We make professional cleaning machines and sell them through dealers to operators of public restrooms. They cannot staff their night rounds, so we need a self-driving restroom cleaning robot with an arm.

1. Unattended, it wets, scrubs, sucks off and dries wash counters, urinals and toilet pans. It must reach 600 mm ahead of where it parks, from a pan's rim 400 mm above the floor to a counter at 850 mm.
2. The arm carries 5 kg at its end, tool included, on an ISO 9409-1-50-4-M6 face.
3. Without the arm it is at most 600 mm wide and 800 mm long. It must line up with a fixture where there is no room to turn.
4. It weighs at most 125 kg with empty tanks.
5. It drives at 0.7 m/s on clear, wet tile, climbs 1 in 12, and keeps its grip with a 12 mm hump under any one wheel.
6. It works 4 hours on a charge and carries 8 litres of usable clean water. An attendant can take out the dirty water without tools.
7. People walk in at any time: ISO 3691-4 applies to the vehicle and ISO/TS 15066 to the arm.
8. It charges, fills and empties at our existing 48 V dock. The dock's head leads with two 12 mm pins, 244 mm apart and 446 mm above the floor, and the robot may stop 10 mm off. The dock drawing gives the rest.
9. Spray, detergent and descaler reach every outside face. The arm's drives must stay dry.
10. A dealer can change any arm joint, the battery or the control electronics on site with hand tools.
11. We need 120 a year. We are small-batch machine builders: no hardened moulds or press tools, and few fitters, so units must be tested on the bench before they meet.

## Design

## What the far edge of a counter asks

The shoulder axis stands 875 mm above the floor and 133 mm behind the front bumper's face, so a point 600 mm ahead lies 733 mm from it. With the tool pointing down, the suction tip hangs 364 mm under the fifth axis. Over an 850 mm counter that axis is 339 mm above the shoulder. Links of 415 and 385 mm and a wrist offset of 108 mm then reach √(800² − 339²) + 108 = 833 mm, or 700 mm ahead of the bumper.

The holding case is the arm level and straight, with the wrist bent until the flange's face and the 5 kg lie furthest out, at 800 + √(108² + 84²) = 937 mm. The pushing case is 60 N at the suction tip, a cap set under the 65 N that ISO/TS 15066 allows on a face.

## Choices that set the layout

| Question | Chosen | Rejected, and why |
|---|---|---|
| Lining up without turning | Four driven mecanum wheels | Two driven wheels and castors: at 600 x 800 mm the body sweeps a 1,000 mm circle |
| Place of the arm | Front of the deck, 215 mm ahead of the middle | Middle of the deck: 700 − 215 = 485 mm of reach, too short |
| Uneven floor | Rear axle rocks on a pivot | Four rigid wheels: one lifts, and a mecanum base then loses its heading |
| Joint drives | Hollow strain wave cartridges | Solid-shaft gear motors: the leads would run outside, in the spray |
| Hollow links | Sand castings | Milling from solid: a closed tube would have to be split and sealed |

Six axes let the tool take any attitude. Shoulder, elbow and first wrist axis are parallel; the last two are each square to the one before.

## Six joints from three cartridge sizes

Beyond the shoulder the arm should weigh about 7.6 kg, with its centre near 0.5 m. That gives 37 N m, and the load adds 5 × 9.81 × 0.937 = 46 N m. Link weights are estimates until the first castings are weighed.

| Axis | Needed, N m | Gear rated / peak, N m | Motor × 100 × 0.7, N m |
|---|---|---|---|
| J1 | 72 (60 N at 1.2 m) | 87 / 204 | 98 |
| J2 | 83 | 87 / 204 | 98 |
| J3 | 39 (5 kg at 0.522 m, 3.8 kg at 0.35 m) | 52 / 107 | 52 |
| J4 | 8 (5 kg at 0.137 m, 1.8 kg at 0.08 m) | 10 / 36 | 17 |
| J5 | about 4 (5 kg at 0.084 m) | 10 / 36 | 17 |
| J6 | 4 (60 N at 0.067 m) | 10 / 36 | 17 |

J2's brake holds 2 N m × 100 = 200 N m. J1's crossed roller bearing sees 2 × 83 / 0.0643 = 2.6 kN from the overhanging arm, to be confirmed with its supplier. The upper arm's tube, 66 mm across with 4 mm walls, has a section modulus of 11,400 mm³, so 83 N m bends it to 7 MPa.

Each cartridge slides into its casting and is held by six radial screws. An O-ring behind them puts their holes on its wet side. A lip seal closes the turning hub, and foam gaskets close the caps.

## Keeping the base on its wheels

A laser-cut chassis, four posts, a shelf and a top plate are welded into one frame. The arm's foot stands on a plate across two rails. The rear axle rocks ±2°, which is 420 × tan 2° = 14.7 mm at one wheel.

With about 58 kg on the front wheels, they resist 58 × 9.81 × 0.21 ≈ 120 N m of roll, against 83 N m from the arm held out sideways. An upward push of 60 N at 1.2 m adds 72 N m, 155 in all, and would lift a front wheel, so the safety controller holds the sum to 107 N m: straight out to the side, the arm may push up with 20 N. How closely it can tell such a push from the motors' currents is to be tested. How far the arm may reach to the side, with someone leaning on it too, has to be worked out. On a 1 in 12 ramp a 120 kg robot needs 98 N, or 1.9 N m at each wheel; the gear motors are rated for 7 N m.

The safety scanner is sunk into the chassis, so that it sees at 194 mm, under the 200 mm limit for a person lying down.

## Water in, dirt out

Between its two float levels the fresh tank holds 190 × 232 × 202 mm, about 8.8 litres. Dirty water goes to a round drum, a shape that bears the suction. The drum slides out through a side hatch with thumb screws, and its three ports plug into rubber sleeves. A float ball shuts the suction port if the level switch fails.

## Materials for 120 a year

| Pieces | Material | Process | What it asks of the shape |
|---|---|---|---|
| Arm links and housings | A356 | Sand-cast, milled | One parting plane, core openings, walls of 3 mm and up |
| Cartridge housings, hubs | 7075-T6 | Turned, anodised | Round steps, drilled rings |
| Rotor shafts, clamp discs | 42CrMo4 | Turned; journals ground | Bearing seats in one setting |
| Frame; axles | S235; S355 | Laser, bend, saw, weld | Constant sheet, open bends |
| Side and rear panels | 5052-H32 | Laser; rear also bent | Flat or simply bent |
| Front panel, deck | ABS | Vacuum-formed | 3 mm wall, sloping sides |
| Tanks, drum | HDPE | Rotationally moulded | Rounded edges |
| Caps, lids, manifold, wand | PA12 | Nylon powder printing | No tooling; ducts inside |

Reducers, motors, bearings, brakes, wheels, pumps, suction motor, battery, scanner and controllers are bought.

## Leads inside, hose outside

Two 48 V cores and a signal lead run from board to board through the hollow joints. They are loose, so a turn winds them gently. The joints have no end stops, so the controller limits their travel. The tool's lead follows the arm in four clips, and the suction hose hangs free from a post on the deck.

## Bench first, then the body

Each cartridge is run in alone. The arm is built from the foot outward, lowered through the deck and held by six M6 bolts from below. The electronics box is wired and tried on the bench; with nine plugs and two panels off, it slides out at the right. With the side panels and guards off, the battery is lowered and drawn out sideways.

## Against the brief

| Need | Verdict |
|---|---|
| Reach 600 mm | Met by geometry: 700 mm at the counter, more at the pan; slack of hose and lead to be tested |
| Wet, scrub, suck, dry | To be tested |
| 5 kg on the ISO face | To be tested: with the load's centre 40 mm ahead of the face, J2 holds 85 of its 87 N m and J4 9.5 of its 10 by calculation, before the hose's weight. That has to be added before release; if it takes either joint over, the links must get lighter or that cartridge larger |
| 600 x 800 mm, no turning | Met for the body: 540 x 696 mm over the bumpers, and it drives sideways. Hose and conduit loop out to about 595 mm at rest; their swing is to be tested |
| 125 kg | 100 kg estimated; to be weighed |
| 0.7 m/s | Not met yet: by calculation the drive gives 0.8 m/s, with 100 rpm on 152 mm wheels, but the floor sensors are good for only 0.15 m/s |
| 1 in 12; 12 mm hump | Met by calculation; grip on wet tile to be tested |
| 4 hours | Not shown yet: 1,440 Wh × 0.9 / 305 W = 4.2 h, with suction on for 30 % of the time, but that is only 6 % to spare on an estimated load, and batteries fade. The load has to be measured: a new battery bears 324 W for 4 hours, but one faded to 80 % only 259 W, and above that it must grow |
| 8 litres; drum out without tools | Met for the tank: 8.8 litres, but with a stop at the dock once the drum is full; thumb screws |
| ISO 3691-4, ISO/TS 15066 | Not met yet: the base can miss a step, and someone who leans on the arm can lift a front wheel; to be tested and assessed once both are mended |
| Dock 10 mm off | Met for the pins: 42 mm funnels take a 12 mm pin 15 mm off; couplings and charging to be tested |
| Dry drives | To be tested |
| Spray, detergent and descaler outside | Open: an acid descaler attacks aluminium, even anodised, and bare steel. Coatings for castings, turned parts, panels, frame and axles have to be chosen and tried in it |
| Dealer service | Access met, but J1 comes out only with the whole arm, and the electronics box must first clear the way to the foot's bolts; times to be tested |
| 120 a year, no hard tools, bench tests | Met for tools: no process above needs a hardened mould or press tool. Cartridges and electronics box are tried alone on the bench; how to try pumps and tanks there has still to be laid down. Whether 120 a year can be built depends on the fitters' hours for each robot, still to be added up and tested |

The weak spots are trade-offs, except the last, which is a hazard:

- J2 holds 83 of its 87 N m, so an upward push at full reach draws on peak torque.
- 60 N across the suction tip asks 60 × 0.38 = 23 N m of J4 and nearly as much of J5, which they give only briefly.
- The suction tip leads the brush by over 110 mm, to get into bowls. On a flat counter the tool must lean nearly 60° and scrub with the bristles' rim.
- The drum takes about 5.3 litres, so it can fill before the clean water runs out. The controller then sends the robot to empty at the dock, which costs a trip.
- The floor sensors see a step in time only at 0.15 m/s. The base goes faster only over floor that its camera has already seen. Should the camera miss a stair, 100 kg could fall on someone, so floor sensors that look further ahead, wired to the safety controller, must back it up; their range has to be worked out from the braking distance on wet tile. The model below has neither these sensors nor a limit on the arm's reach to the side yet, and it can't be released before both are in.

design.py (build123d, millimetres) builds the pieces and their assembly, and ends with product, the parts list, where each made piece names the folder of its shop programs. Part 1 of 7:

FILE: design.py
"""Restroom cleaning robot: a mecanum-wheeled cabinet with tanks, and a six-axis arm that sprays, scrubs, sucks and dries."""

import math
from bisect import bisect
from collections import namedtuple
from dataclasses import dataclass
from functools import cache
from itertools import accumulate

from build123d import *


# ---------------------------------------------------------------- fits and screws
SLIDE = 0.04  # off a spigot or a bonded shaft
TIGHT = 0.011  # onto a bearing's journal: k5
PRESS = 0.04  # onto the seat of a hub that carries torque
PINNED = 0.02  # off the hole that keeps a dowel, or an encoder ring that a puller takes off again
LEAD = 0.4  # lead-in chamfer
EDGE_BREAK, FINGER_HOLE = 0.3, 24  # on the cut edges of castings and large sheet pieces, and of round holes over this size
SLOT_TRAVEL = 1  # of a dowel that only clocks a piece, toward the pilot or the pin that centres it
PITCH = {2: 0.4, 2.5: 0.45, 3: 0.5, 4: 0.7, 5: 0.8, 6: 1, 8: 1.25, 10: 1.5}
CLEAR = {2: 2.4, 2.5: 2.9, 3: 3.4, 4: 4.5, 5: 5.5, 6: 6.6, 8: 9, 10: 11}
HEAD = {2: 3.8, 2.5: 4.5, 3: 5.5, 3.5: 6.6, 4: 7, 5: 8.5, 6: 10, 8: 13}
COUNTERBORE = {2: 4.2, 2.5: 4.9, 3: 5.8, 4: 7.5, 5: 9, 6: 10.5, 8: 14}
KEY = {2: 1.5, 2.5: 2, 3: 2.5, 4: 3, 5: 4, 6: 5, 8: 6}
SUNK_HEAD, SINK = 2.24, 0.06  # ISO 10642: head, and its depth under the face, in thread diameters
DRILL_POINT = 0.18  # length of a 140 degree point, in diameters
FLIP = Rot(180, 0, 0)
UP = (Align.CENTER, Align.CENTER, Align.MIN)
DOWN = (Align.CENTER, Align.CENTER, Align.MAX)

Holes = namedtuple("Holes", "kind d depth at through", defaults=[False])  # kind: drill, spot, ream, tap, sunk or slot; each place's z points out of the mouth, and its x along a slot
Screws = namedtuple("Screws", "norm d length at")
Ring = namedtuple("Ring", "d count circle length")  # a bolt ring

# ---------------------------------------------------------------- the arm's axes
DECK = 800
ARM_Y = -215  # J1, ahead of the body's middle
SHOULDER_RISE, UPPER_ARM, FOREARM, WRIST_RISE = 75, 415, 385, 108
UPPER_SIDE, FORE_SIDE, WRIST_SIDE = 130, 33, 138  # from J1's plane to the middle of upper arm, forearm and wrist
POSE = (36, 10, 95, -36, -48, -59)


@dataclass(frozen=True)
class Joint:
    """One size of joint cartridge. Its output face lies on z = 0 and looks up."""

    size: int  # of the strain wave set
    skin: float  # the link's barrel
    case: float  # the cartridge
    flange: float  # length of the hub ahead of its bearing
    land: float  # where the lip seal runs
    seal: tuple  # outside, width
    rollers: tuple  # crossed roller bearing: bore, outside, width, rollers' circle
    disc: float  # thickness of the clamp disc
    spigot: float  # of that disc, in the bearing's bore
    cup: tuple  # flexspline: pitch circle, length up to the teeth, boss, its thickness, its bore
    spline: tuple  # circular spline: outside, width
    motor: tuple  # stator: outside, stack, length over the windings, bore; rotor's bore
    motor_case: float
    balls: tuple  # rotor bearings: bore, outside, width
    tube: tuple  # cable tube: outside, bore
    bush: float  # length of the bush that steadies it in the rotor shaft
    brake: tuple  # outside, length
    board: float
    floor: float  # of the link that is bolted on
    seat: float  # length of the link's bore that holds the cartridge
    link_bolts: Ring
    ring_screws: Ring
    cup_screws: Ring
    spline_screws: Ring
    side_screws: Ring
    shield_screws: Ring
    brake_screws: Ring
    pillars: Ring

    nose = property(lambda j: 1 - j.flange)  # front of the gear housing, and of the link's barrel
    rollers_end = property(lambda j: -j.flange - j.rollers[2])
    seat_end = property(lambda j: j.rollers_end + j.spigot)  # where hub and clamp disc meet
    cup_end = property(lambda j: j.rollers_end - j.disc)
    spline_front = property(lambda j: j.cup_end - j.cup[1])
    spline_end = property(lambda j: j.spline_front - j.spline[1])
    balls_front = property(lambda j: j.spline_end - 2)
    wall_end = property(lambda j: j.balls_front - j.balls[2])
    collar = property(lambda j: j.wall_end + 1.5)  # root of the motor housing's spigot
    overhang = property(lambda j: (j.motor[2] - j.motor[1]) / 2)  # of the windings
    stack_front = property(lambda j: j.wall_end - 1 - j.overhang)
    stack_end = property(lambda j: j.stack_front - j.motor[1])
    shield_front = property(lambda j: j.stack_end - j.overhang - 1)
    shield_end = property(lambda j: j.shield_front - j.balls[2] - 2.5)
    rear_balls = property(lambda j: j.shield_end + WAVE)  # rear face of the floating bearing
    stub = property(lambda j: j.balls[0] - 1)  # both ends of the rotor shaft
    brake_end = property(lambda j: j.shield_end - j.brake[1])
    track = property(lambda j: j.brake_end - 3)  # face of both encoder rings
    board_front = property(lambda j: j.track - 2)
    board_back = property(lambda j: j.board_front - BOARD)
    pillar_end = property(lambda j: j.board_back - CAP_PILLAR)
    side_level = property(lambda j: j.rollers_end - 1.5 * j.side_screws.d - 1)
    gland_level = property(lambda j: j.side_level - j.side_screws.d - 2.5)  # of the O-ring: behind the side screws, so that their holes open on its wet side
    motor_level = property(lambda j: j.spline_end - 0.45 * (j.spline_end - j.collar))
    shield_level = property(lambda j: j.shield_front - j.balls[2] / 2 + 0.2)
    lead_radius = property(lambda j: (j.motor[0] + j.motor[3]) / 4)


PILOT, JOINT_GAP = 2, 1  # depth of a link's recess for the hub; gap between two links
BOARD, CAP_PILLAR, WAVE = 1.6, 5, 1.6  # WAVE: a wave washer as fitted; free, it is 3
CORD, GLAND = 1.5, (1.2, 2)  # O-ring between cartridge and barrel, squeezed by 20 %; depth and width of its room
SEAL_LEAD = 25  # angle of the cone that opens a seal's lip
SEAL_WASHER = 0.8  # under each screw that goes through a cap to a drive board
INNER_SEAL, RING_HUB, TUBE_STOP = (2, 3), 5, 2  # between rotor shaft and cable tube: height, width; length of an encoder ring's hub; the hub's shoulder for the tube
LARGE = Joint(size=25, skin=105, case=96, flange=12, land=68, seal=(76, 4), rollers=(50, 80, 13, 64.3), disc=3, spigot=4, cup=(63.5, 22, 40, 5, 20), spline=(85, 10),
              motor=(85, 13, 24, 63, 51), motor_case=91, balls=(20, 32, 7), tube=(12, 10), bush=10, brake=(54, 14), board=70, floor=8.5, seat=36,
              link_bolts=Ring(5, 8, 55, 16), ring_screws=Ring(4, 8, 88, 16), cup_screws=Ring(6, 8, 30, 20), spline_screws=Ring(4, 12, 75, 16),
              side_screws=Ring(5, 6, 105, 12), shield_screws=Ring(2.5, 3, 91, 8), brake_screws=Ring(3, 3, 46, 16), pillars=Ring(3, 3, 62, 6))
MEDIUM = Joint(size=20, skin=87, case=78, flange=10, land=56, seal=(63, 4), rollers=(40, 65, 10, 52), disc=3, spigot=3, cup=(50.8, 21.5, 32, 4, 16), spline=(70, 7.5),
               motor=(70, 10, 20, 51, 40), motor_case=76, balls=(20, 32, 7), tube=(12, 10), bush=10, brake=(54, 12), board=70, floor=8, seat=30,
               link_bolts=Ring(4, 8, 45, 14), ring_screws=Ring(3, 6, 72, 12), cup_screws=Ring(5, 8, 24, 18), spline_screws=Ring(3, 12, 62, 12),
               side_screws=Ring(4, 6, 87, 10), shield_screws=Ring(2.5, 3, 76, 8), brake_screws=Ring(3, 3, 46, 16), pillars=Ring(3, 3, 62, 6))
SMALL = Joint(size=14, skin=62, case=54, flange=8, land=35, seal=(41, 3), rollers=(25, 41, 8, 32.7), disc=2.5, spigot=2, cup=(35.6, 18.5, 23, 3, 11), spline=(50, 6),
              motor=(50, 8, 16, 35, 26), motor_case=54, balls=(15, 24, 5), tube=(8, 6), bush=8, brake=(38, 10), board=51, floor=5.5, seat=25,
              link_bolts=Ring(3, 6, 25, 10), ring_screws=Ring(2.5, 6, 48.5, 8), cup_screws=Ring(4, 6, 17, 12), spline_screws=Ring(2.5, 9, 44, 10),
              side_screws=Ring(3, 6, 62, 8), shield_screws=Ring(2, 3, 54, 6), brake_screws=Ring(2, 3, 32, 12), pillars=Ring(2.5, 3, 44, 6))
NOTCH = (8, 6)  # in a drive board's rim, for the leads: width, depth
SOCKETS = {70: {"in": (-21, 8.5), "signals in": (-21, 18.7), "out": (8, 21), "signals out": (18.5, 20), "motor": (-21, -10.5), "brake": (2, -29)},  # of a drive board, by its diameter
           51: {"in": (-14, 6), "signals in": (-14, 13.9), "out": (7.7, 14.3), "signals out": (16.5, 12.5), "motor": (-14, -8.5), "brake": (3, -21)}}
POWER_CORE, WRIST_CORE, SIGNAL_LEAD = 2, 1.4, 1.6  # over the insulation: fine-stranded FEP wire of 1.5 and 0.5 mm2, and four loosely laid cores of 0.08

# ---------------------------------------------------------------- links; each is cast lying, parted on y = 0
WALL, CAP_WALL, BLEND, PRINT, CORE_WASH = 4, 2.5, 4, 25, 0.4  # PRINT: length of a core print; CORE_WASH: left on a core's diameter for its coat
FOAM, FOAM_GAP, PIP_D = 2, 1.4, 5.4  # a cap's gasket, free and squeezed by 30 %; the pips that stop the cap
Corner = namedtuple("Corner", "joint out port rear edge slant")  # an L-shaped housing: its joint's output and the hub that carries it, from the crossing of the axes; its rear, that edge's radius, the cap's parting
SHOULDER = Corner(LARGE, 92, 61, 52, 42, 15)
WRIST_1 = Corner(SMALL, 72, 36, 35, 17, 11)
WRIST_2 = Corner(SMALL, 62, 36, 44, 12, 11)
CHANNEL = (20, 5.5, 3)  # for the cable, in a wrist housing's floor: length, width, depth
FOOT_Z, FOOT_BORE, FOOT_T, FOOT_PIN, FOOT_PIN_DEPTH = 665, 77, 20, 6, 8  # the foot's underside; bore and length of its thick end
FOOT_BOLTS = Ring(6, 6, 91, 25)
FOOT_OUT = DECK + SHOULDER_RISE - SHOULDER.port - FOOT_Z
FORE_DRAFT = 1.5
UPPER_CLIPS, FORE_CLIPS = (150, 225), (135, 300)  # that hold the tool's lead
ELBOW_OUT, ELBOW_SPLIT, ELBOW_REAR, ELBOW_EDGE, ELBOW_SEAM = 80, -6, 44, 19, 52
TUBE_D, SLEEVE_D, SPIGOT_D, SPIGOT_L = 66, 72, 57, 30  # top of the upper arm, its covers, and the elbow housing's spigot in it
SPIGOT_SCREWS = Ring(4, 6, TUBE_D, 10)
TUBE_END = UPPER_ARM - ELBOW_SEAM
QUILL = ((350, -30), (178, 30))  # slanted lower edge of the upper arm's covers
TAIL_L = 127  # of the elbow cover; its two tips end 1.8 high, short of a feather edge
Head = namedtuple("Head", "joint hub rim rim_d opening cap screws grip")  # a link's end that is bolted on a hub: levels of hub and cap seat, sizes there, the cap's height, and its thickness under its screws
UPPER_HEAD = Head(LARGE, UPPER_SIDE - SHOULDER.out, -34, 99, 76, 9, Ring(3, 3, 88, 10), 4.5)
FORE_HEAD = Head(MEDIUM, ELBOW_OUT - UPPER_SIDE + FORE_SIDE, 15, 74, 55, 7, Ring(3, 3, 64, 10), 2.5)
FORE_OUT = FORE_SIDE - WRIST_SIDE + WRIST_1.port  # level of J4's output
FORE_RIM, FORE_CAP = FORE_OUT - SMALL.pillar_end, 8
# Rows of a link's tube: along it, low and high along the joint axes, half width, fullness.
UPPER_ROWS = ((5, -31, 35, 46, 3), (45, -33, 36, 43, 2.8), (90, -34, 35, 37, 2.3), (150, -33, 33, 33, 2), (250, -33, 33, 33, 2), (TUBE_END + 3, -33, 33, 33, 2))
FORE_ROWS = ((5, -16, 12, 35, 3.2), (48, -17, 16, 37, 3.2), (120, -24, 21, 35, 2.8), (230, -27, 25, 31, 2.4), (330, -26, 25, 27, 2.2), (FOREARM - 3, -25, 25, 27, 2.2))

# ---------------------------------------------------------------- tool; z runs out from the flange's face, x toward the camera
FLANGE_L, FLANGE_D, FLANGE_NECK, LIGHT_L = 22, 63, 46, 10
ISO_BOLTS, ISO_RECESS, ISO_PIN = Ring(6, 4, 50, 40), 31.5, 6  # ISO 9409-1-50-4-M6
BRACKET_T, BRACKET_LEG, CAMERA_X, CAMERA, CAMERA_PITCH = 6, 44, 81, (25, 90, 25), 45
TOOL_END, SLEEVE_RIM, TOOL_PLATE, TOOL_PLATE_D = 34, 3, 10, 50
PLATE_SCREWS, PLATE_COUNTERBORE = Ring(3, 4, 41, 14), 6.5  # DIN 974-1
BOLT_NOTCH = 12  # in the tool plate and the sleeve's rim, for each flange bolt and its key
BRACKET_SCREWS, BRACKET_SCREW_TURN = Ring(3, 2, 50, 12), 110  # keep the tool in one piece when it is off the arm
BRUSH_MOTOR, BRUSH_SHAFT, NECK_D, NECK_END = (28, 58), 6, 32, 91
BRUSH_BEARING, BRUSH_SEAL = (12, 28, 12), (15, 28, 4)  # in the neck: bore, outside, width
MOTOR_SCREWS = Ring(2.5, 2, 19, 6)
CHUCK_D, CHUCK_START, CHUCK_END, BRUSH_BACK, BRUSH_D, BRUSH_L = 43, 92, 109, 47, 55, 47  # with the brush off, a straight key passes the holder
BRUSH_PILOT, BRUSH_STUD = (16, 6), (5, 8)  # the holder's boss, and the stud that screws into it: across, length
LANCE_Y, LANCE_D, LANCE_L = 44, 10, 134  # the nozzle stands behind the bristles' tips
WAND_TOP, WAND_AXIS, WAND_BOLTS = -45, -67, (24, 70)
# Rows of the wand: along it, low and high, half width, fullness.
WAND_ROWS = [(5, -96, -47, 23, 4.5), (40, -96, -47, 23, 4.5), (58, -89, -47, 23, 4), (95, -98, -46, 23, 3.2), (150, -99, -47, 22, 2.8), (172, -95, -48, 20, 2.5), (191, -88, -50, 17, 2.2)]
WAND_RELIEF, BELLY, BOX_FRAME, BOX_FRAME_AT = 1.2, (60, 163, -74), (34, 22, 3), (26, -79)  # how far they stand out: the belly, from and to along it and its seam's level; the frame on each side of the rear box, with its bar's width
AIR_SLOT, AIR_SLOT_PITCH, AIR_SLOT_TOP = (11, 3.5), 6, -85  # three under the nose, open through the whole wall: length, width
WAND_COLLAR = (3, 11)  # inside the rear box, where the lid seats: wall, length
TIP_D, TIP_BORE, TIP_L, TIP_MITRE = 30, 24, 80, 30
CUFF_D, CUFF_Z, CUFF_END, BARB_L = 32, 76, -114, 20
BLOWER, BLOWER_AXIS, LID_SCREWS = (28, 34), -74, ((15.5, -54.5), (-15.5, -88.5))

# ---------------------------------------------------------------- body
HALF_W, HALF_L = 250, 310
RIM, SEAM_Y, SKIN, FORMED = 788, 255, 1.5, 3  # top of the panels, their upright seams, sheet and formed walls
FRONT_FOOT, SILL = 272, 35  # lower edges of the front panel and of the others
FACET_TOP, FACET_FOOT = (231, 18), (193, 42)  # corner facets of the front panel: where they leave the face, and their depth
PROW = 15  # how far the V stands out
PROW_ROWS = [(RIM, 126, 112), (667, 99, 49), (402, 38, 6)]  # height, half width at the foot, half width of the flat
TRIM_W, TRIM_T, PROW_TIP = 10, 3, 30
BOND_LINE = 0.05  # of acrylic adhesive, under the trim and the centre panel
DECK_BEVEL, REAR_CORNER = 16, 22
CONSOLE, CONSOLE_TOP = (230, 150, 266), 858  # raised rear deck: half width, front, rear
COLLAR_D, COLLAR_H, COLLAR_SPIGOT = 134, 11, 113
POST_AT, POST_D, POST_H, POST_OUTLET = (98, 20), 52, 140, 114
POST_SCREWS, POST_SPIGOT = Ring(3.5, 3, 43, 13), (34, 38)  # the spigot bears in deck and top plate
HOSE_D, LEAD_D, CONDUIT_D, CONDUIT_CORE, CONDUIT_RIB = 34, 10, 33, 25, 16
CONDUIT_AT = (-110, -50)  # outside the upper arm's sweep
CONDUIT_WAY = [(-138, -68, 818), (-183, -107, 819), (-245, -165, 818), (-277, -235, 816), (-250, -296, 837), (-217, -324, 861), (-180, -331, 887)]

# ---------------------------------------------------------------- frame and running gear
CHASSIS_Z, CHASSIS_T, SHELF_Z, TOP_Z, TRAY_T = 170, 5, 500, 765, 2  # undersides, thicknesses
FLOOR = CHASSIS_Z + CHASSIS_T
POST_X, POST_Y, SECTION, POST_FOOT = 238, 235, (20, 40, 2, 3), 165  # SECTION: width, height, wall, corner of the frame's tube
FRAME_X, FRAME_Y = POST_X + SECTION[0] / 2, HALF_L - SKIN  # outer faces, on which the panels lie
INNER_X, INNER_Y = POST_X - SECTION[0] / 2, POST_Y - SECTION[1] / 2
SIDE_LEVELS = (200, 380, 560, 740)  # of the side panels' screws
RIVET_HOLE, LOW_HEAD, FLAT_HEAD = 6, (6.9, 0.5), (9, 1)  # M4 rivet nuts
RAIL_SLEEVE = (12, 2.5)  # tube that takes the arm bolts' clamping force: outside, wall
LIP, LIP_W, LIP_SCREW = 30, 400, (170, 18)  # flanges of the trays; x of their screws, and how far under the tray
LEG_X, LEG_W, LEG_FOOT, LEG_SCREW = 105, 60, 43, 90  # legs of the chassis' lips, behind the bumpers; level of their screws
BOSS_H, BOSS_D, DECK_BOSSES = 30, 24, (190, (-200, -40, 120, 279), (-70, 100))  # bonded behind the formed covers
BOSS_Y = FORMED + BOSS_H - HALF_L
ARM_PLATE, ARM_RAILS, ARM_BOLT_X = (200, -296, -80, 12), (-POST_Y, -95), 85  # plate: width, front, rear, thickness
RAIL_Z = FOOT_Z - ARM_PLATE[3] - SECTION[1] / 2
WHEEL_D, WHEEL_W, WHEEL_X, WHEEL_Y, ROLLERS, ROLLER = 152, 51, 210, 222, 12, (21, 15, 54)  # roller: belly, ends, length
AXLE_Z, AXLE_T, AXLE_BEND, AXLE_X, AXLE_W, AXLE_FOOT = WHEEL_D / 2, 5, 8, 178, 82, 36
DRIVE_D, DRIVE_L, DRIVE_PILOT, DRIVE_COLLAR, DRIVE_SHAFT, HUB_L = 62, 148, 36, 18, 14, 30
DRIVE_SCREWS, WHEEL_KEY = Ring(5, 4, 52, 12), (5, 20, 3)  # key: width, length, depth in the shaft
ROCKER_TOP, ROCKER_W, ROCKER_LIP, PIVOT_Z, PIVOT_D, PIVOT_L, ROCK = 150, 109, (326, 100), 122, 12, 120, 2
BUSH, FORK_T, FORK_W, FORK_FOOT = (14, 20, 7), 4, 80, 102  # bush: outside, flange, length
BUFFER, BUFFER_AT = (20, 15), (130, -22)  # rubber: across and height, place over the rear axle
BATTERY, BATTERY_Z, BATTERY_FEET, HANGER_T, HANGER_FLANGE = (290, 236, 118), 42, (110, 85), 4, 76
BATTERY_SOCKETS, BATTERY_SOCKET_Z = (-40, 70), 28  # x of the power socket in front, and of the charging socket behind, which lies beside the pivot and under the rocker; their height
GUARD_T, GUARD_X, GUARD_L, GUARD_NOTCH = 3, 175, 280, (120, 13)  # behind a side bumper: thickness, its flange's inner edge, length; length of its notch, and how far in that runs
CABLE_WINDOW, WINDOW_AT = (200, 28), (-42, -13)  # through the shelf, under the plugs of the electronics box
SERVICE_WINDOW = (190, 70)  # through the top plate: with the rear panel off, a hand reaches the console's contact blocks
FRONT_WAY, POWER_WAY, REAR_WAY, SPRAY_WAY, WAY_D = (36, -138), (-40, -165), (-62, 276), (-215, 30), 25  # for cables, and for the spray tube
DRAINS, DRAIN_D, OVERFLOWS, OVERFLOW_D = (214, 180), 10, ((-160, -128), (-160, -158)), 20  # through the chassis, clear of the battery
SCREEN_Y, SCREEN_ROOF, SCREEN_TOP, SCREEN_FOOT, SCREEN_WAY_D = -222, 274, 312, 24, 12  # behind and over the lidar
BODY_CAMERA, SCREEN_WAY_X = (-125, 215), -195  # x and height on the screen; the way for its lead
LIDAR_BRACKET, LIDAR_BRACKET_T = (100, 72), 4  # under the chassis: width, length; thickness
LIDAR_PLAY, WELL_CORNER, WELL_DEPTH, WELD_LAND = 1.5, 6, 13, 8  # round the lidar in its well; the well's inside corners, and how far it runs down the chassis' lip; beside the bracket's legs, for their beads
GROMMETS = {WAY_D: (19, 31, 2), SCREEN_WAY_D: (8, 16, 2)}  # by hole: bore, flange, its thickness

# ---------------------------------------------------------------- tanks and electrics
Tank = namedtuple("Tank", "size wall neck lid screws strap")  # outside; y of its neck, the lid's diameter and screws; y of its strap
BIG_TANK, SMALL_TANK = Tank((198, 240, 260), 4, -32, 140, 6, 72), Tank((120, 170, 150), 4, 26, 84, 4, -48)
DRUM, DRUM_EDGE = Tank((220, 220, 264), 5, 0, 202, 4, None), 8  # for waste water: round, to bear the vacuum, and without a neck
GUIDE, GUIDE_X, GUIDE_NOSE, GUIDE_PLAY, GUIDE_SCREWS = (18, 8), (36, 246), 24, 0.6, (50, 210)  # the bar that clocks the drum: its top's width, height; its ends; length of its lead-in; play in the drum's groove; x of its screws
GUIDE_FLANK = 40  # from the floor
HANDLE, HANDLE_X, HANDLE_TILT = (92, 58, 12), 72, 45  # a loop on the drum's lid: width, length, bar; its root
FILLER_Y, FILLER_DROP, COCK_Z = -100, 36, 24  # along a side panel; of the filler under a tank's top; of the drain cock over its bottom
FILLER, FILLER_HOLE, COCK_HOLE = (32, 24, 32), 25, 10  # the neck's thread, how far it stands off the wall, and how high it rises
TANK_EDGE, NECK_H, GROOVE, FLOAT_D = 12, 8, 4, 10
TANK_FOAM, LID_GAP, LID_RIM, DIP_L = 3, 2, 4, 16  # a lid's gasket, free and squeezed by 33 %; its locating rim; its barbs inside the tank
FRESH_AT, WASTE_AT, SOAP_AT = (-100, 142), (112, 100), (140, -102)
Lid = namedtuple("Lid", "tank at thickness elbow ports float levels")  # elbow: height of its barbs; levels: how far under it the floats switch
Spout = namedtuple("Spout", "x y d heading")
WATER_BARB, SOAP_BARB, OVERFLOW_BARB, DRAIN_SPIGOT = 10, 8, 13, 18
NOSE_L, NOSE_TAPER = 14, 9  # the cone on each of the drum's spigots finds a sleeve that is 4 mm off
FRESH_LID = Lid(BIG_TANK, FRESH_AT, 4, 14, (Spout(0, -38, WATER_BARB, -90), Spout(0, 38, WATER_BARB, 90), Spout(-38, 0, OVERFLOW_BARB, 240)), (38, 0), (34, 236))  # to the pump, from the dock, vent and overflow
SOAP_LID = Lid(SMALL_TANK, SOAP_AT, 4, 14, (Spout(-16, -5, SOAP_BARB, -90), Spout(16, -5, WATER_BARB, 90), Spout(0, -17, WATER_BARB, -45)), (0, 13), (34, 128))
WASTE_LID = Lid(DRUM, WASTE_AT, 8, 31, (Spout(34, -38, CUFF_D, 180), Spout(34, 38, CUFF_D, 180), Spout(-16, 0, DRAIN_SPIGOT, 180)), (68, 0), (105,))  # from the wand, to the suction motor, to the drain pump
BASKET, BASKET_SLOTS, BALL_D = (56, 90, 2), (18, 2.5), 40  # under both air ports: outside, depth, wall; count and width of its slots; the shut-off float in one of them
BASKET_SEAT, BASKET_LIP, BASKET_BEAD = 50.6, 51, 51.8  # its lip snaps over a bead on the lid
BASKET_KEY, BLIND = (3, 2.5), 110  # a rib on the lid turns their blind sides to each other, as a baffle: its width and height; degrees without slots
RISER_X, DRAIN_POST_X, MANIFOLD_WALL, MANIFOLD_FLANGE = 54, 18, 4, (0, 86, 156)  # the drum plugs into this from the hatch; its flange: from and to along x, length
PORT_SLEEVE, DRAIN_SLEEVE, SLEEVE_L, SLEEVE_GAP = (38, 31), (23, 17.4), 50, 4  # outside and bore; the gap between the two spigots in one
HATCH_Z, HATCH_WAY, HATCH, HATCH_SCREWS, HATCH_PAD = 334, (230, 320), (258, 386), (65, 181), (40, 120, 30)  # in the right side panel; the pad is squeezed by 2
FILLER_WAY, FILLER_HATCH, FILLER_HATCH_Y = (104, HATCH_WAY[1]), (150, HATCH[1]), -110  # in both side panels
STRAP_W, STRAP_T, STRAP_FOOT = 25, 1.5, 22
Unit = namedtuple("Unit", "at size feet d")  # a bought unit that is screwed on through its base: its place, size, half spacing of its threads, their size
WATER_PUMP, DRAIN_PUMP = Unit((-112, -84), (70, 124, 72), (26, 30), 4), Unit((-35, -84), (70, 124, 72), (26, 30), 4)
DOSING_PUMP, VALVE = Unit((36, -90), (44, 56, 46), (0, 18), 4), Unit((36, -39), (36, 44, 58), (0, 14), 4)
LIDAR, DROP_SENSOR, LEAK_SENSOR = Unit((0, -262), (80, 80, 95), (19, 19), 4), Unit((105, 284), (34, 16, 18), (11, 0), 3), Unit((-70, 2), (34, 16, 10), (11, 0), 3)
LIDAR_Z = FLOOR - LIDAR.size[2] / 2  # sunk up to its window, so that it scans under 200 mm and sees a person who lies on the floor (ISO 3691-4)
SIDE_DROP_AT = (232, 120)  # on the side guards
DOWN_PIPE, SUCTION_AT = [(RISER_X, WASTE_AT[1] + spout.y) for spout in WASTE_LID.ports[:2]]
SUCTION_D, SUCTION_H, SUCTION_INLET, SUCTION_SCREWS = 112, 125, 14, Ring(5, 3, 88, 14)
EXHAUST_D, EXHAUST_Z, EXHAUST_SLEEVE = 34, 24, (40, 33.5, 80)  # sleeve: outside, bore, length
BOX, BOX_Y, BOX_T, BOX_FEET, MOUNT = (400, 212, 70), -146, 2, (182, 88), 15  # electronics box
BULKHEAD_PITCH, BULKHEAD_LEVEL = 42, 36  # of the sockets in its rear wall, each keyed differently
BULKHEADS = {name: BULKHEAD_PITCH * (k - 4) for k, name in enumerate(("drive", "front wheels", "rear wheels", "sensors", "safety", "pumps", "arm", "supply", "power"))}
CONNECTOR_D, SOCKET_FLANGE, SOCKET_THREAD, SOCKET_TAIL, PLUG_ELBOW, PLUG_OUTLET = 28, 3, 10, 14, 24, 26  # sealed round connectors: an angled plug's elbow from its mouth, and its outlet from the elbow
BOX_Z = SHELF_Z + TRAY_T + MOUNT
WHEEL_DRIVER, SAFETY = Unit((-112, -108), (110, 76, 40), (45, 28), 4), Unit((10, -200), (66, 84, 34), (0, 30), 4)
CONTACTORS = [Unit((x, -104), (46, 46, 42), (0, 16), 4) for x in (122, 170)]
COMPUTER, CONVERTER = Unit((-96, -200), (140, 84, 44), (58, 30), 4), Unit((105, -200), (120, 72, 34), (50, 26), 4)
FUSE_BLOCK, STANDBY = Unit((-110, 90), (60, 100, 34), (0, 42), 4), Unit((180, 130), (50, 100, 45), (0, 40), 4)
CHOPPER, PRECHARGE = Unit((-185, 130), (60, 120, 40), (0, 50), 4), Unit((182, -180), (26, 70, 30), (0, 26), 4)
SOCKET_COUNT = {COMPUTER: 12, CONVERTER: 7, WHEEL_DRIVER: 8}
SAFETY_PORTS = {name: (20 * (k % 3 - 1), 16 * (2 - k // 3)) for k, name in enumerate((
    "front edge", "rear edge", "left edge", "right edge", "stop", "reset", "wheels", "scanner", "arm", "armed", "first contactor", "second contactor", "computer", "supply", "precharge"))}
POWER_BOARD = Unit((28, -108), (130, 76, 8), (60, 33), 3)  # the height is that of its standoffs
PANEL_HOLE, SONAR_HOLE = 22, 18
RESET_AT, STOP_AT, RELEASE_AT = [(x, 222) for x in (-100, -45, 10)]  # on top of the console, within reach from both sides and from behind
SWITCH_AT, CONTACT_AT, SONAR_AT, FAN_AT = (-110, 600), (45, 112), (160, 112), (100, 690)  # x and height on the rear panel
SIDE_SONARS = ((0, SONAR_AT[1]), (-150, 700), (150, 700))  # on a side panel; the upper two see a counter's edge
COUPLING_X, COUPLING_Z = (-120, -20, 40), 446  # fresh water, waste, detergent
DOCK_X, DOCK_PINS, DOCK_PIN_D, DOCK_WALL, DOCK_DEPTH = -40, 244, 12, 3, 30  # the dock's floating head leads with two pins: their middle, spacing and size; the guide that takes them
FUNNEL_D, FUNNEL_L, GUTTER = 42, 18, (200, 20, 18)  # gutter under the couplings: length, its rim under their axes, height
FAN, FAN_PITCH, FAN_FLANGE = (80, 25), 71.5, 4
Bumper = namedtuple("Bumper", "length depth screws")
END_BUMPER, SIDE_BUMPER = Bumper(450, 38, (-170, 0, 170)), Bumper(500, 20, (-200, 0, 200))
BUMPER_H, BUMPER_Z, BUMPER_LEAD = 30, 58, -50


# ---------------------------------------------------------------- helpers
def ring(bolts, z, start=0.0, under=False):
    """Places on a bolt ring at level z, looking up, or down from under."""
    return [Rot(0, 0, start + 360 * k / bolts.count) * Pos(bolts.circle / 2, 0, z) * (FLIP if under else Pos()) for k in range(bolts.count)]


def around(bolts, z, start=0.0, d=None):
    """Places round a barrel at level z, looking outward."""
    return [Rot(0, 0, start + 360 * k / bolts.count) * Pos((d or bolts.circle) / 2, 0, z) * Rot(0, 90, 0) for k in range(bolts.count)]


def within(frame, places):
    return [frame * place for place in places]


def raised(places, by):
    return [place * Pos(0, 0, by) for place in places]


def behind(places, thickness):
    """The same places on a plate's other face."""
    return [place * Pos(0, 0, -thickness) * FLIP for place in places]


def frame(origin, x, z):
    return Plane(origin, x_dir=x, z_dir=z).location


def half_section(points):
    """The section of a round piece from (diameter, z) or (diameter, z, chamfer)."""
    with BuildSketch(Plane.XZ) as section:
        Polygon(*broken(points), align=None)
    return section.sketch


def broken(points):
    """(radius, z) of a half section's corners, with their chamfers."""
    spots, out = [Vector(p[0] / 2, p[1]) for p in points], []
    for k, point in enumerate(points):
        here = spots[k]
        out += [here + (other - here).normalized() * point[2] for other in (spots[k - 1], spots[(k + 1) % len(spots)])] if len(point) > 2 else [here]
    return [(p.X, p.Y) for p in out]


def capsule(d, rear, edge, front):
    """The section of a barrel from z = rear to front, with its rear edge rounded."""
    with BuildSketch(Plane.XZ) as section:
        outline = Polygon((0, rear), (d / 2, rear), (d / 2, front), (0, front), align=None)
        fillet(outline.vertices().sort_by_distance((d / 2, rear, 0))[0], edge)
    return section.sketch


def tap_drill(d):
    return round((d - PITCH[d]) * 20 + 0.1) / 20


def ream_drill(d):
    return round((d - 0.2) * 20) / 20


def tapped(d, engaged, at):
    """Blind threads for screws that reach so far into them."""
    return Holes("tap", d, engaged + 1.5 * PITCH[d], at)


def drilled_depth(holes):
    """Depth of a hole's full diameter."""
    return holes.depth + (0 if holes.through else {"tap": 1.6 * PITCH.get(holes.d, 0), "ream": 0.6}.get(holes.kind, 0))


def cutter(holes):
    """The section of what one hole takes out."""
    d, depth, end = holes.d, holes.depth, drilled_depth(holes)
    core = {"tap": lambda: tap_drill(d), "ream": lambda: ream_drill(d), "sunk": lambda: CLEAR[d]}.get(holes.kind, lambda: d)()
    if holes.kind == "sunk":
        mouth = (SUNK_HEAD + 2 * SINK) * d
        return half_section([(0, 0.3), (mouth + 0.6, 0.3), (core, (core - mouth) / 2), (core, -end), (0, -end)])
    if holes.through or holes.kind == "spot":
        return half_section([(0, 0), (d, 0), (d, -end), (0, -end)])
    step = [(d, -depth), (core, -depth)] if core < d else []
    return half_section([(0, 0), (d, 0), *step, (core, -end), (0, -end - DRILL_POINT * core)])


def slot_outline(width):
    with BuildSketch() as slot:
        SlotCenterToCenter(SLOT_TRAVEL, width)
    return slot.sketch


def bore(patterns):
    """Cuts these hole patterns into the part being built."""
    for holes in patterns:
        tool = extrude(slot_outline(holes.d), -holes.depth, mode=Mode.PRIVATE) if holes.kind == "slot" else revolve(cutter(holes), Axis.Z, mode=Mode.PRIVATE)
        with Locations(*holes.at):
            add(tool, mode=Mode.SUBTRACT)


def clearance(d, depth, at):
    return Holes("drill", CLEAR[d], depth, at, True)


def sunk(bolts, at):
    return Screws("ISO10642", bolts.d, bolts.length, raised(at, -SINK * bolts.d))


def capped(bolts, at):
    return Screws("ISO4762", bolts.d, bolts.length, at)


def oval(x, low, high, half, n, draft):
    """A tube's outline across X: from z = low to high, half wide each side. n: 2 is an ellipse, 4 full. Both halves lean in from y = 0 by draft."""
    middle, depth, edges = (low + high) / 2, (high - low) / 2, []
    lean = math.tan(math.radians(draft)) * half
    for side in (half, -half):
        turns = [k * math.pi / 400 for k in range(401)]
        rise = [abs(math.sin(t)) ** (2 / n) if 0 < k < 400 else 0 for k, t in enumerate(turns)]
        fine = [Vector(x, side * r, middle + (depth - lean * r) * math.copysign(abs(math.cos(t)) ** (2 / n), math.cos(t))) for t, r in zip(turns, rise)]
        run = [0, *accumulate((b - a).length for a, b in zip(fine, fine[1:]))]
        spots = [(bisect(run, s := run[-1] * k / 12) - 1, s) for k in range(1, 12)]
        points = [fine[0], *(fine[i] + (fine[i + 1] - fine[i]) * ((s - run[i]) / (run[i + 1] - run[i])) for i, s in spots), fine[-1]]
        ways = [Vector(0, way * side, -lean).normalized() * (run[-1] / 12) for way in (1, -1)]
        edges.append(Edge.make_spline(points, ways, parameters=list(range(13)), scale=False))
    return Wire(edges)


def even(rows, count=16):
    """Rows at even steps, on curves that pass through the given ones and never overshoot them."""
    steps = [b[0] - a[0] for a, b in zip(rows, rows[1:])]
    rates = [[(v - u) / h for u, v in zip(a, b)] for a, b, h in zip(rows, rows[1:], steps)]
    slopes = [rates[0], *([2 * p * q / (p + q) if p * q > 0 else 0 for p, q in zip(a, b)] for a, b in zip(rates, rates[1:])), rates[-1]]
    for i in range(count):
        s, k = i * sum(steps) / (count - 1), 0
        while k < len(steps) - 1 and s > steps[k]:
            s, k = s - steps[k], k + 1
        t, h = s / steps[k], steps[k]
        yield [(1 + 2 * t) * (1 - t) ** 2 * a + t * (1 - t) ** 2 * h * p + t * t * (3 - 2 * t) * b + t * t * (t - 1) * h * q for a, b, p, q in zip(rows[k], rows[k + 1], slopes[k], slopes[k + 1])]


def body(rows, wall=0.0, draft=0.0):
    """A smooth solid along X through the rows; with wall, the room inside it."""
    return Solid.make_loft([oval(x, low + wall, high - wall, half - wall, n, draft) for x, low, high, half, n in even(rows)])


def bent(points, thickness, radius, plane):
    """The section of a bent sheet on a plane: the points run along one face, and the metal lies to their left."""
    spots = [Vector(p) for p in points]
    ways = [(b - a).normalized() for a, b in zip(spots, spots[1:])]
    lefts = [Vector(-w.Y, w.X) for w in ways]
    other = [p + (a + b) * (thickness / (1 + a.dot(b))) for p, a, b in zip(spots, [lefts[0], *lefts], [*lefts, lefts[-1]])]
    with BuildSketch(plane) as section:
        Polygon(*[(p.X, p.Y) for p in spots + other[::-1]], align=None)
        for k in range(1, len(spots) - 1):
            inner, outer = (other[k], spots[k]) if ways[k - 1].cross(ways[k]).Z > 0 else (spots[k], other[k])
            fillet(section.vertices().sort_by_distance(inner)[0], radius)
            fillet(section.vertices().sort_by_distance(outer)[0], radius + thickness)
    return section.sketch


def deburred(sheet, thickness):
    """A sheet piece with its outline and its openings broken on both sides."""
    across = lambda edge: abs(edge.length - thickness) < 1e-6
    with BuildPart() as piece:
        add(sheet)
        cut = piece.faces().filter_by(lambda face: any(map(across, face.edges())))
        chamfer(cut.edges().filter_by(lambda edge: 2 * edge.radius > FINGER_HOLE if edge.is_closed else not across(edge)), EDGE_BREAK)
    return piece.part


def drawn_in(points, amounts):
    """An anticlockwise outline with each edge moved inward by its own amount."""
    spots = [Vector(p) for p in points]
    ways = [(b - a).normalized() for a, b in zip(spots, spots[1:] + spots[:1])]
    out = []
    for k, spot in enumerate(spots):
        a, b, p, q = ways[k - 1], ways[k], amounts[k - 1], amounts[k]
        moved = spot + (b * p - a * q) / a.cross(b).Z
        out.append((moved.X, moved.Y))
    return out


def mirrored(points):
    """A right half, from front to rear, completed to a whole outline."""
    return [*points, *[(-x, y) for x, y in reversed(points)]]


def corners(x, y, z, under=False):
    """Four places about the middle, or two if x or y is 0."""
    return [Pos(a, b, z) * (FLIP if under else Pos()) for a in sorted({-x, x}) for b in sorted({-y, y})]


# ---------------------------------------------------------------- standard parts
THUMB_SCREWS = {"DIN464": "with collar, head 16 x 9.5", "DIN653": "low, head 16 x 3.5"}  # M4; their knurls aren't drawn


@cache
def make_screw(norm, d, length):
    button = min(1.9 * d, 1.75 * max(d, 6))
    point, tip = (0.8 * d, 0.2 * d) if norm == "TAPPING" else (0.12 * d, 0.76 * d)
    shank = [(d, point - length), (tip, -length), (0, -length)]
    head = {"ISO4762": [(0, d), (HEAD[d], d, 0.1 * d), (HEAD[d], 0), (d, 0)],
            "ISO10642": [(0, 0), (SUNK_HEAD * d, 0), (d, -0.62 * d)],
            "ISO7380": [(0, 0.55 * d), (0.9 * d, 0.55 * d), (1.6 * d, 0.3 * d), (button, 0.08 * d), (button, 0), (d, 0)],
            "TAPPING": [(0, 0.82 * d), (1.3 * d, 0.82 * d), (1.88 * d, 0.46 * d), (1.88 * d, 0), (d, 0)],
            "DIN464": [(0, 9.5), (16, 9.5, 0.4), (16, 6, 0.4), (8, 6), (8, 0), (d, 0)],
            "DIN653": [(0, 3.5), (16, 3.5, 0.4), (16, 0, 0.4), (d, 0)],
            "ISO4026": [(0, 0), (d, 0)]}[norm]
    with BuildPart() as screw:
        revolve(half_section(head + shank), Axis.Z)
        if norm not in THUMB_SCREWS:
            with BuildSketch(Plane.XY.offset(head[0][1])):
                RegularPolygon((KEY[d] if norm == "ISO4762" else 0.55 * d) / 2, 6, major_radius=False)
            extrude(amount=-0.42 * d, mode=Mode.SUBTRACT)
    return screw.part


@cache
def make_dowel(d, length):
    with BuildPart() as pin:
        revolve(half_section([(0, 0), (d, 0, 0.1 * d), (d, length, 0.1 * d), (0, length)]), Axis.Z)
    return pin.part


@cache
def make_nut(d, flats, height):
    with BuildPart() as nut:
        with BuildSketch():
            RegularPolygon(flats / 2, 6, major_radius=False)
            Circle(d / 2, mode=Mode.SUBTRACT)
        extrude(amount=height)
    return nut.part


@cache
def make_sleeve(bore_d, outside, length):
    """A plain ring: washer, insert, spacer or one ring of a ball bearing."""
    with BuildPart() as sleeve:
        Cylinder(outside / 2, length, align=UP)
        Hole(bore_d / 2)
    return sleeve.part


@cache
def make_turned(*outline):
    """A round bought part, from its half section."""
    with BuildPart() as part:
        revolve(half_section(outline), Axis.Z)
    return part.part


def make_barb(d, length=BARB_L):
    """A hose's spigot, still solid, with a ridge behind its tip."""
    return make_turned((0, 0), (d, 0), (d, length - 6), (d + 1, length - 6), (d - 0.6, length), (0, length))


def make_insert(d, length=6):
    return make_turned((d, 0), (d + 1, 0), (d + 1, -length), (d, -length))


def make_lock_nut(d, flats, hexagon, height):
    with BuildPart() as nut:
        add(make_nut(d, flats, hexagon))
        add(make_turned((d, hexagon), (0.94 * flats, hexagon), (0.94 * flats, height, 0.1 * d), (d, height)))
    return nut.part


def make_rivet_nut(head, closed):
    """M4; its head bears on z = 0. Its neck is drawn before it is folded"""
    (d, rim), end = head, [(RIVET_HOLE, -15, 0.5), (0, -15), (0, -14), (4, -14)] if closed else [(RIVET_HOLE, -10, 0.4), (4, -10)]
    return make_turned((4.7, rim), (d, rim), (d, 0), (RIVET_HOLE, 0), *end, (4, -5.5), (4.7, -5.5))


@cache
def make_pillar(d, length, stud):
    """Hexagon standoff: a stud below z = 0 and a thread in its top."""
    with BuildPart() as pillar:
        with BuildSketch():
            RegularPolygon(0.9 * d, 6, major_radius=False, rotation=30)
        extrude(amount=length)
        Cylinder(d / 2, stud, align=DOWN)
        with Locations((0, 0, length)):
            Cylinder(d / 2, min(length - 0.6, 6), align=DOWN, mode=Mode.SUBTRACT)
    return pillar.part


# ---------------------------------------------------------------- joint cartridge: made pieces
def link_bolt_places(j, z):
    return ring(j.link_bolts, z, 180 / j.link_bolts.count)


def dowel_size(j):
    return j.link_bolts.d, 2 * j.link_bolts.d + 2


def pilot_end(j):
    return j.cup_end - j.cup[3] + 0.5


def hub_outline(j):
    """The seal's land is hard anodised and polished; the cone behind it goes through the lip first."""
    seat, shoulder, pilot, land = j.rollers[0], j.rollers[3] - 1, j.cup[4] - SLIDE, j.land - SLIDE
    lip, rear = -PILOT - JOINT_GAP - j.seal[1], 0.5 - j.flange
    cone = land - 2 * (lip - rear) * math.tan(math.radians(SEAL_LEAD))
    return [(j.tube[1], 0, LEAD), (land, 0, 0.6), (land, lip), (cone, rear), (shoulder, rear), (shoulder, -j.flange), (seat, -j.flange),
            (seat, j.seat_end, LEAD), (pilot, j.seat_end), (pilot, pilot_end(j), 0.3), (j.tube[1], pilot_end(j))]


def hub_holes(j):
    d, length = dowel_size(j)
    return [tapped(j.link_bolts.d, j.link_bolts.length - j.floor, link_bolt_places(j, 0)),
            Holes("ream", d - PINNED, length / 2, [Pos(j.link_bolts.circle / 2, 0, 0)]),
            tapped(j.cup_screws.d, j.cup_screws.length - j.cup[3] - j.disc - j.spigot, ring(j.cup_screws, j.seat_end, under=True)),
            Holes("spot", j.tube[0], -TUBE_STOP - pilot_end(j), [Pos(0, 0, pilot_end(j)) * FLIP])]


@cache
def make_hub(j):
    with BuildPart() as hub:
        revolve(half_section(hub_outline(j)), Axis.Z)
        bore(hub_holes(j))
    return hub.part


def clamp_disc_outline(j):
    """Steel, and thick right out to the bearing's bore, so that only its rim overhangs: 100 MPa in J1 with the rated load at full reach."""
    outside, spigot, rim = j.rollers[3] - 1.5, j.rollers[0] - SLIDE, j.cup_end + 0.5
    return [(j.cup[4], j.seat_end, 0.3), (spigot, j.seat_end, LEAD), (spigot, j.rollers_end), (outside, j.rollers_end), (outside, rim), (j.cup[2] + 1, rim), (j.cup[2], j.cup_end), (j.cup[4], j.cup_end)]


def clamp_disc_holes(j):
    return [clearance(j.cup_screws.d, j.disc + j.spigot, ring(j.cup_screws, j.cup_end, under=True))]


@cache
def make_clamp_disc(j):
    with BuildPart() as disc:
        revolve(half_section(clamp_disc_outline(j)), Axis.Z)
        bore(clamp_disc_holes(j))
    return disc.part


def front_ring_outline(j):
    """Its spigot, like the clamp disc, is faced to the measured bearing, and pinches its ring by 0.02."""
    front, spigot = -PILOT - JOINT_GAP, j.rollers[1] - SLIDE
    return [(j.seal[0], front, LEAD), (j.skin, front, 0.5), (j.skin, j.nose, 0.3), (spigot, j.nose), (spigot, -j.flange, 0.3), (j.land + 2, -j.flange),
            (j.land + 2, front - j.seal[1]), (j.seal[0], front - j.seal[1])]


def front_ring_holes(j):
    return [Holes("sunk", j.ring_screws.d, -PILOT - JOINT_GAP - j.nose, ring(j.ring_screws, -PILOT - JOINT_GAP), True)]


@cache
def make_front_ring(j):
    with BuildPart() as front:
        revolve(half_section(front_ring_outline(j)), Axis.Z)
        bore(front_ring_holes(j))
    return front.part


def motor_screw_places(j, d):
    """They hold the motor in the gear housing's skirt, between the spline's screws: with these three out, it comes off whole."""
    return around(j.shield_screws, j.motor_level, 180 / j.spline_screws.count, d)


def gear_housing_outline(j):
    room, outside, skirt, end = math.ceil(j.cup[0] + 2.3), j.case - SLIDE, j.motor_case - 0.2, j.collar + 0.3
    return [(j.rollers[1], j.nose, LEAD), (outside, j.nose, 0.3), (outside, j.spline_front - 2), (skirt, j.spline_front - 5), (skirt, end, 0.3), (j.spline[0], end, LEAD), (j.spline[0], j.spline_front),
            (room, j.spline_front), (room, j.rollers_end), (j.rollers[1], j.rollers_end)]


def gland(j):
    """The O-ring's groove: its bottom's diameter, and its two walls."""
    return j.case - 2 * GLAND[0], j.gland_level - GLAND[1] / 2, j.gland_level + GLAND[1] / 2


def gear_housing_holes(j):
    ring_grip, side_grip = -PILOT - JOINT_GAP - j.nose, (j.skin - j.case) / 2
    return [tapped(j.ring_screws.d, j.ring_screws.length - ring_grip + 0.3, ring(j.ring_screws, j.nose)),
            tapped(j.spline_screws.d, j.spline_screws.length - j.spline[1], ring(j.spline_screws, j.spline_front, under=True)),
            tapped(j.side_screws.d, j.side_screws.length - side_grip + 0.3, around(j.side_screws, j.side_level, 30, j.case)),
            Holes("sunk", j.shield_screws.d, (j.motor_case - j.spline[0]) / 2 + 0.2, motor_screw_places(j, j.motor_case - 0.2), True)]


@cache
def make_gear_housing(j):
    bottom, low, high = gland(j)
    with BuildPart() as housing:
        revolve(half_section(gear_housing_outline(j)), Axis.Z)
        revolve(half_section([(bottom, low), (j.case, low), (j.case, high), (bottom, high)]), Axis.Z, mode=Mode.SUBTRACT)
        bore(gear_housing_holes(j))
    return housing.part


def motor_housing_outline(j):
    spigot, end, outside = j.spline[0] - SLIDE, j.shield_end + 1.5, j.motor_case - 0.2
    stator, windings, relief, seat, lip = j.motor[0] + 0.05, j.motor[0] - 1.6, math.ceil(j.cup[0] + 1), j.balls[1] + SLIDE, j.balls[1] - 3
    return [(relief, j.spline_end), (spigot, j.spline_end, LEAD), (spigot, j.collar), (outside, j.collar, 0.3), (outside, end, 0.3), (stator, end, LEAD), (stator, j.stack_front), (windings, j.stack_front),
            (windings, j.wall_end), (seat, j.wall_end, LEAD), (seat, j.balls_front), (lip, j.balls_front), (lip, j.spline_end - 0.8), (relief, j.spline_end - 0.8)]

def motor_housing_holes(j):
    """The heads of the spline's screws stand in its pockets, and clock it."""
    return [Holes("spot", COUNTERBORE[j.spline_screws.d], j.spline_screws.d + 0.3, ring(j.spline_screws, j.spline_end)),
            tapped(j.shield_screws.d, j.shield_screws.length - (j.motor_case - j.spline[0]) / 2 + 0.3, motor_screw_places(j, j.spline[0])),
            Holes("sunk", j.shield_screws.d, (j.motor_case - j.motor[0]) / 2 + 0.2, around(j.shield_screws, j.shield_level, 30, j.motor_case - 0.2), True)]


@cache
def make_motor_housing(j):
    with BuildPart() as housing:
        revolve(half_section(motor_housing_outline(j)), Axis.Z)
        bore(motor_housing_holes(j))
    return housing.part


def bush_level(j):
    return j.track + RING_HUB + 1


def inner_seal(j):
    """Keeps the reducer's grease out of the hollow shaft: its land, outside and width."""
    return j.tube[0], j.tube[0] + 2 * INNER_SEAL[0], INNER_SEAL[1]


def rotor_shaft_outline(j):
    journal, stub, seat, hollow = j.balls[0] + TIGHT, j.stub + PRESS, j.motor[4] - SLIDE, j.tube[0] + 1
    collar, shoulder, end, rear = j.motor[4] + 2, j.balls[0] + 2.5, j.brake_end - 1.8, j.rear_balls + j.balls[2]
    (_, seal, width), bush, stop = inner_seal(j), j.tube[0] + 2, bush_level(j) + j.bush
    return [(seal, j.spline_front, 0.3), (stub, j.spline_front, LEAD), (stub, j.balls_front - 0.2), (journal, j.balls_front - 0.7), (journal, j.wall_end), (shoulder, j.wall_end), (shoulder, j.wall_end - 1),
            (collar, j.wall_end - 1, 0.3), (collar, j.stack_front + 2), (seat, j.stack_front + 2), (seat, j.stack_end - 2, LEAD), (shoulder, j.stack_end - 2), (shoulder, rear), (journal, rear),
            (journal, j.shield_end), (stub, j.shield_end - 1), (stub, end, 0.3), (bush, end, 0.3), (bush, stop), (hollow, stop), (hollow, j.spline_front - width), (seal, j.spline_front - width)]


@cache
def make_rotor_shaft(j):
    with BuildPart() as shaft:
        revolve(half_section(rotor_shaft_outline(j)), Axis.Z)
    return shaft.part


def end_shield_outline(j):
    """The rear bearing floats in its bore, and a wave washer that leans on the brake preloads it."""
    spigot, outside, seat = j.motor[0], j.motor_case - 0.2, j.balls[1] + SLIDE
    return [(seat, j.shield_front, LEAD), (spigot, j.shield_front, LEAD), (spigot, j.shield_end + 1.5), (outside, j.shield_end + 1.5), (outside, j.shield_end, LEAD), (seat, j.shield_end, 0.3)]


def lead_hole(j):
    return j.pillars.d + 1.5


def end_shield_holes(j):
    thickness, grip = j.shield_front - j.shield_end, (j.motor_case - j.motor[0]) / 2
    return [Holes("tap", j.pillars.d, thickness, ring(j.pillars, j.shield_end, under=True), True),
            Holes("tap", j.brake_screws.d, thickness, ring(j.brake_screws, j.shield_end, 60, under=True), True),
            Holes("drill", lead_hole(j), thickness, [Pos(-j.lead_radius, 0, j.shield_end) * FLIP], True),
            tapped(j.shield_screws.d, j.shield_screws.length - grip + 0.3, around(j.shield_screws, j.shield_level, 30, j.motor[0]))]


@cache
def make_end_shield(j):
    with BuildPart() as shield:
        revolve(half_section(end_shield_outline(j)), Axis.Z)
        bore(end_shield_holes(j))
    return shield.part


def cable_tube_outline(j):
    """It stands on the hub's shoulder, and its length sets the output encoder's air gap."""
    end = j.track + 0.8
    return [(j.tube[1], -TUBE_STOP, 0.3), (j.tube[0] - SLIDE, -TUBE_STOP, 0.3), (j.tube[0] - SLIDE, end, 0.3), (j.tube[1], end, 0.3)]


@cache
def make_cable_tube(j):
    with BuildPart() as tube:
        revolve(half_section(cable_tube_outline(j)), Axis.Z)
    return tube.part


@cache
def make_drive_board(j):
    with BuildPart() as board:
        with BuildSketch():
            Circle(j.board / 2)
            Circle(j.tube[1] / 2 + 1, mode=Mode.SUBTRACT)
            with PolarLocations(j.pillars.circle / 2, j.pillars.count):
                Circle(j.pillars.d / 2 + 0.1, mode=Mode.SUBTRACT)
            with Locations((-j.board / 2, 0)):
                RectangleRounded(2 * NOTCH[1], NOTCH[0], 1.5, mode=Mode.SUBTRACT)
        extrude(amount=BOARD)
    return board.part


# ---------------------------------------------------------------- joint cartridge: bought pieces
@cache
def make_roller_ring(j, outer):
    """One ring of the crossed roller bearing; the rollers are drawn as a ridge on the inner one"""
    inside, outside, width, circle = j.rollers
    face, track, reach = (outside, circle + 0.5, 0.27 * width) if outer else (inside, circle - 0.5, 0.27 * width)
    middle = -j.flange - width / 2
    vee = [(track, middle + reach), (circle + 2 * reach + 0.5, middle), (track, middle - reach)] if outer else [(track, middle + reach - 0.25), (circle + 2 * reach - 0.5, middle), (track, middle - reach + 0.25)]
    with BuildPart() as race:
        revolve(half_section([(face, -j.flange, 0.5), (track, -j.flange), *vee, (track, j.rollers_end), (face, j.rollers_end, 0.5)]), Axis.Z)
    return race.part


@cache
def make_ball_ring(size, outer):
    """One ring of a sealed ball bearing; the balls are drawn as a ridge on the inner one"""
    inside, outside, width = size
    face, track = outside if outer else inside, inside + 0.32 * (outside - inside) + 0.1 * outer
    return make_turned((face, 0), (track, 0), (track, 0.3 * width), (track + 0.4 * width, width / 2), (track, 0.7 * width), (track, width), (face, width))


@cache
def make_wave_washer(j):
    outside, thickness = j.balls[1] - 0.4, round(j.balls[1] / 80, 1)
    wave, turns = (WAVE - thickness) / 2, [math.radians(10 * k) for k in range(36)]
    rims = [Edge.make_spline([(d / 2 * math.cos(a), d / 2 * math.sin(a), wave * (1 + math.cos(3 * a))) for a in turns], periodic=True) for d in (round(0.835 * outside, 1), outside)]
    with BuildPart() as washer:
        extrude(Face.make_surface_from_curves(*rims), thickness, (0, 0, 1))
    return washer.part


@cache
def make_lip_seal(land, outside, width):
    """Its back lies on z = 0, and its lip points down."""
    jacket, height = outside + 0.2, (outside - land) / 2  # its rubber jacket is made oversize
    with BuildPart() as seal:
        revolve(half_section([(jacket, 0), (jacket, -width), (jacket - height / 2, -width), (jacket - height / 2, -1), (land + 0.65 * height, -1), (land + 0.35 * height, 0.4 - width),
                              (land - SLIDE, 0.4 - width), (land - SLIDE, 1 - width), (land + 0.35 * height, 0)]), Axis.Z)
    return seal.part


@cache
def make_o_ring(j):
    with BuildPart() as seal:
        Torus((j.case - GLAND[0]) / 2, CORD / 2)
    return seal.part


def make_tube_bush(j):
    return make_sleeve(j.tube[0], j.tube[0] + 2 + PRESS, j.bush)


@cache
def make_circular_spline(j):
    with BuildPart() as spline:  # its fine teeth, and the flexspline's, are drawn smooth
        revolve(half_section([(j.cup[0] + 0.15, j.spline_front), (j.spline[0], j.spline_front, 0.5), (j.spline[0], j.spline_end, 0.5), (j.cup[0] + 0.15, j.spline_end)]), Axis.Z)
        bore([clearance(j.spline_screws.d, j.spline[1], ring(j.spline_screws, j.spline_front))])
    return spline.part


@cache
def make_flexspline(j):
    teeth, _, boss, thick, hole = j.cup
    outside, inside = teeth - 0.6, teeth - 2
    with BuildPart() as cup:
        revolve(half_section([(hole, j.cup_end), (outside, j.cup_end, 1.5), (outside, j.spline_front + 1), (teeth - 0.15, j.spline_front), (teeth - 0.15, j.spline_end), (inside, j.spline_end),
                              (inside, j.cup_end - 0.6, 1.2), (boss, j.cup_end - 0.6), (boss, j.cup_end - thick), (hole, j.cup_end - thick)]), Axis.Z)
        bore([clearance(j.cup_screws.d, thick, ring(j.cup_screws, j.cup_end))])
    return cup.part
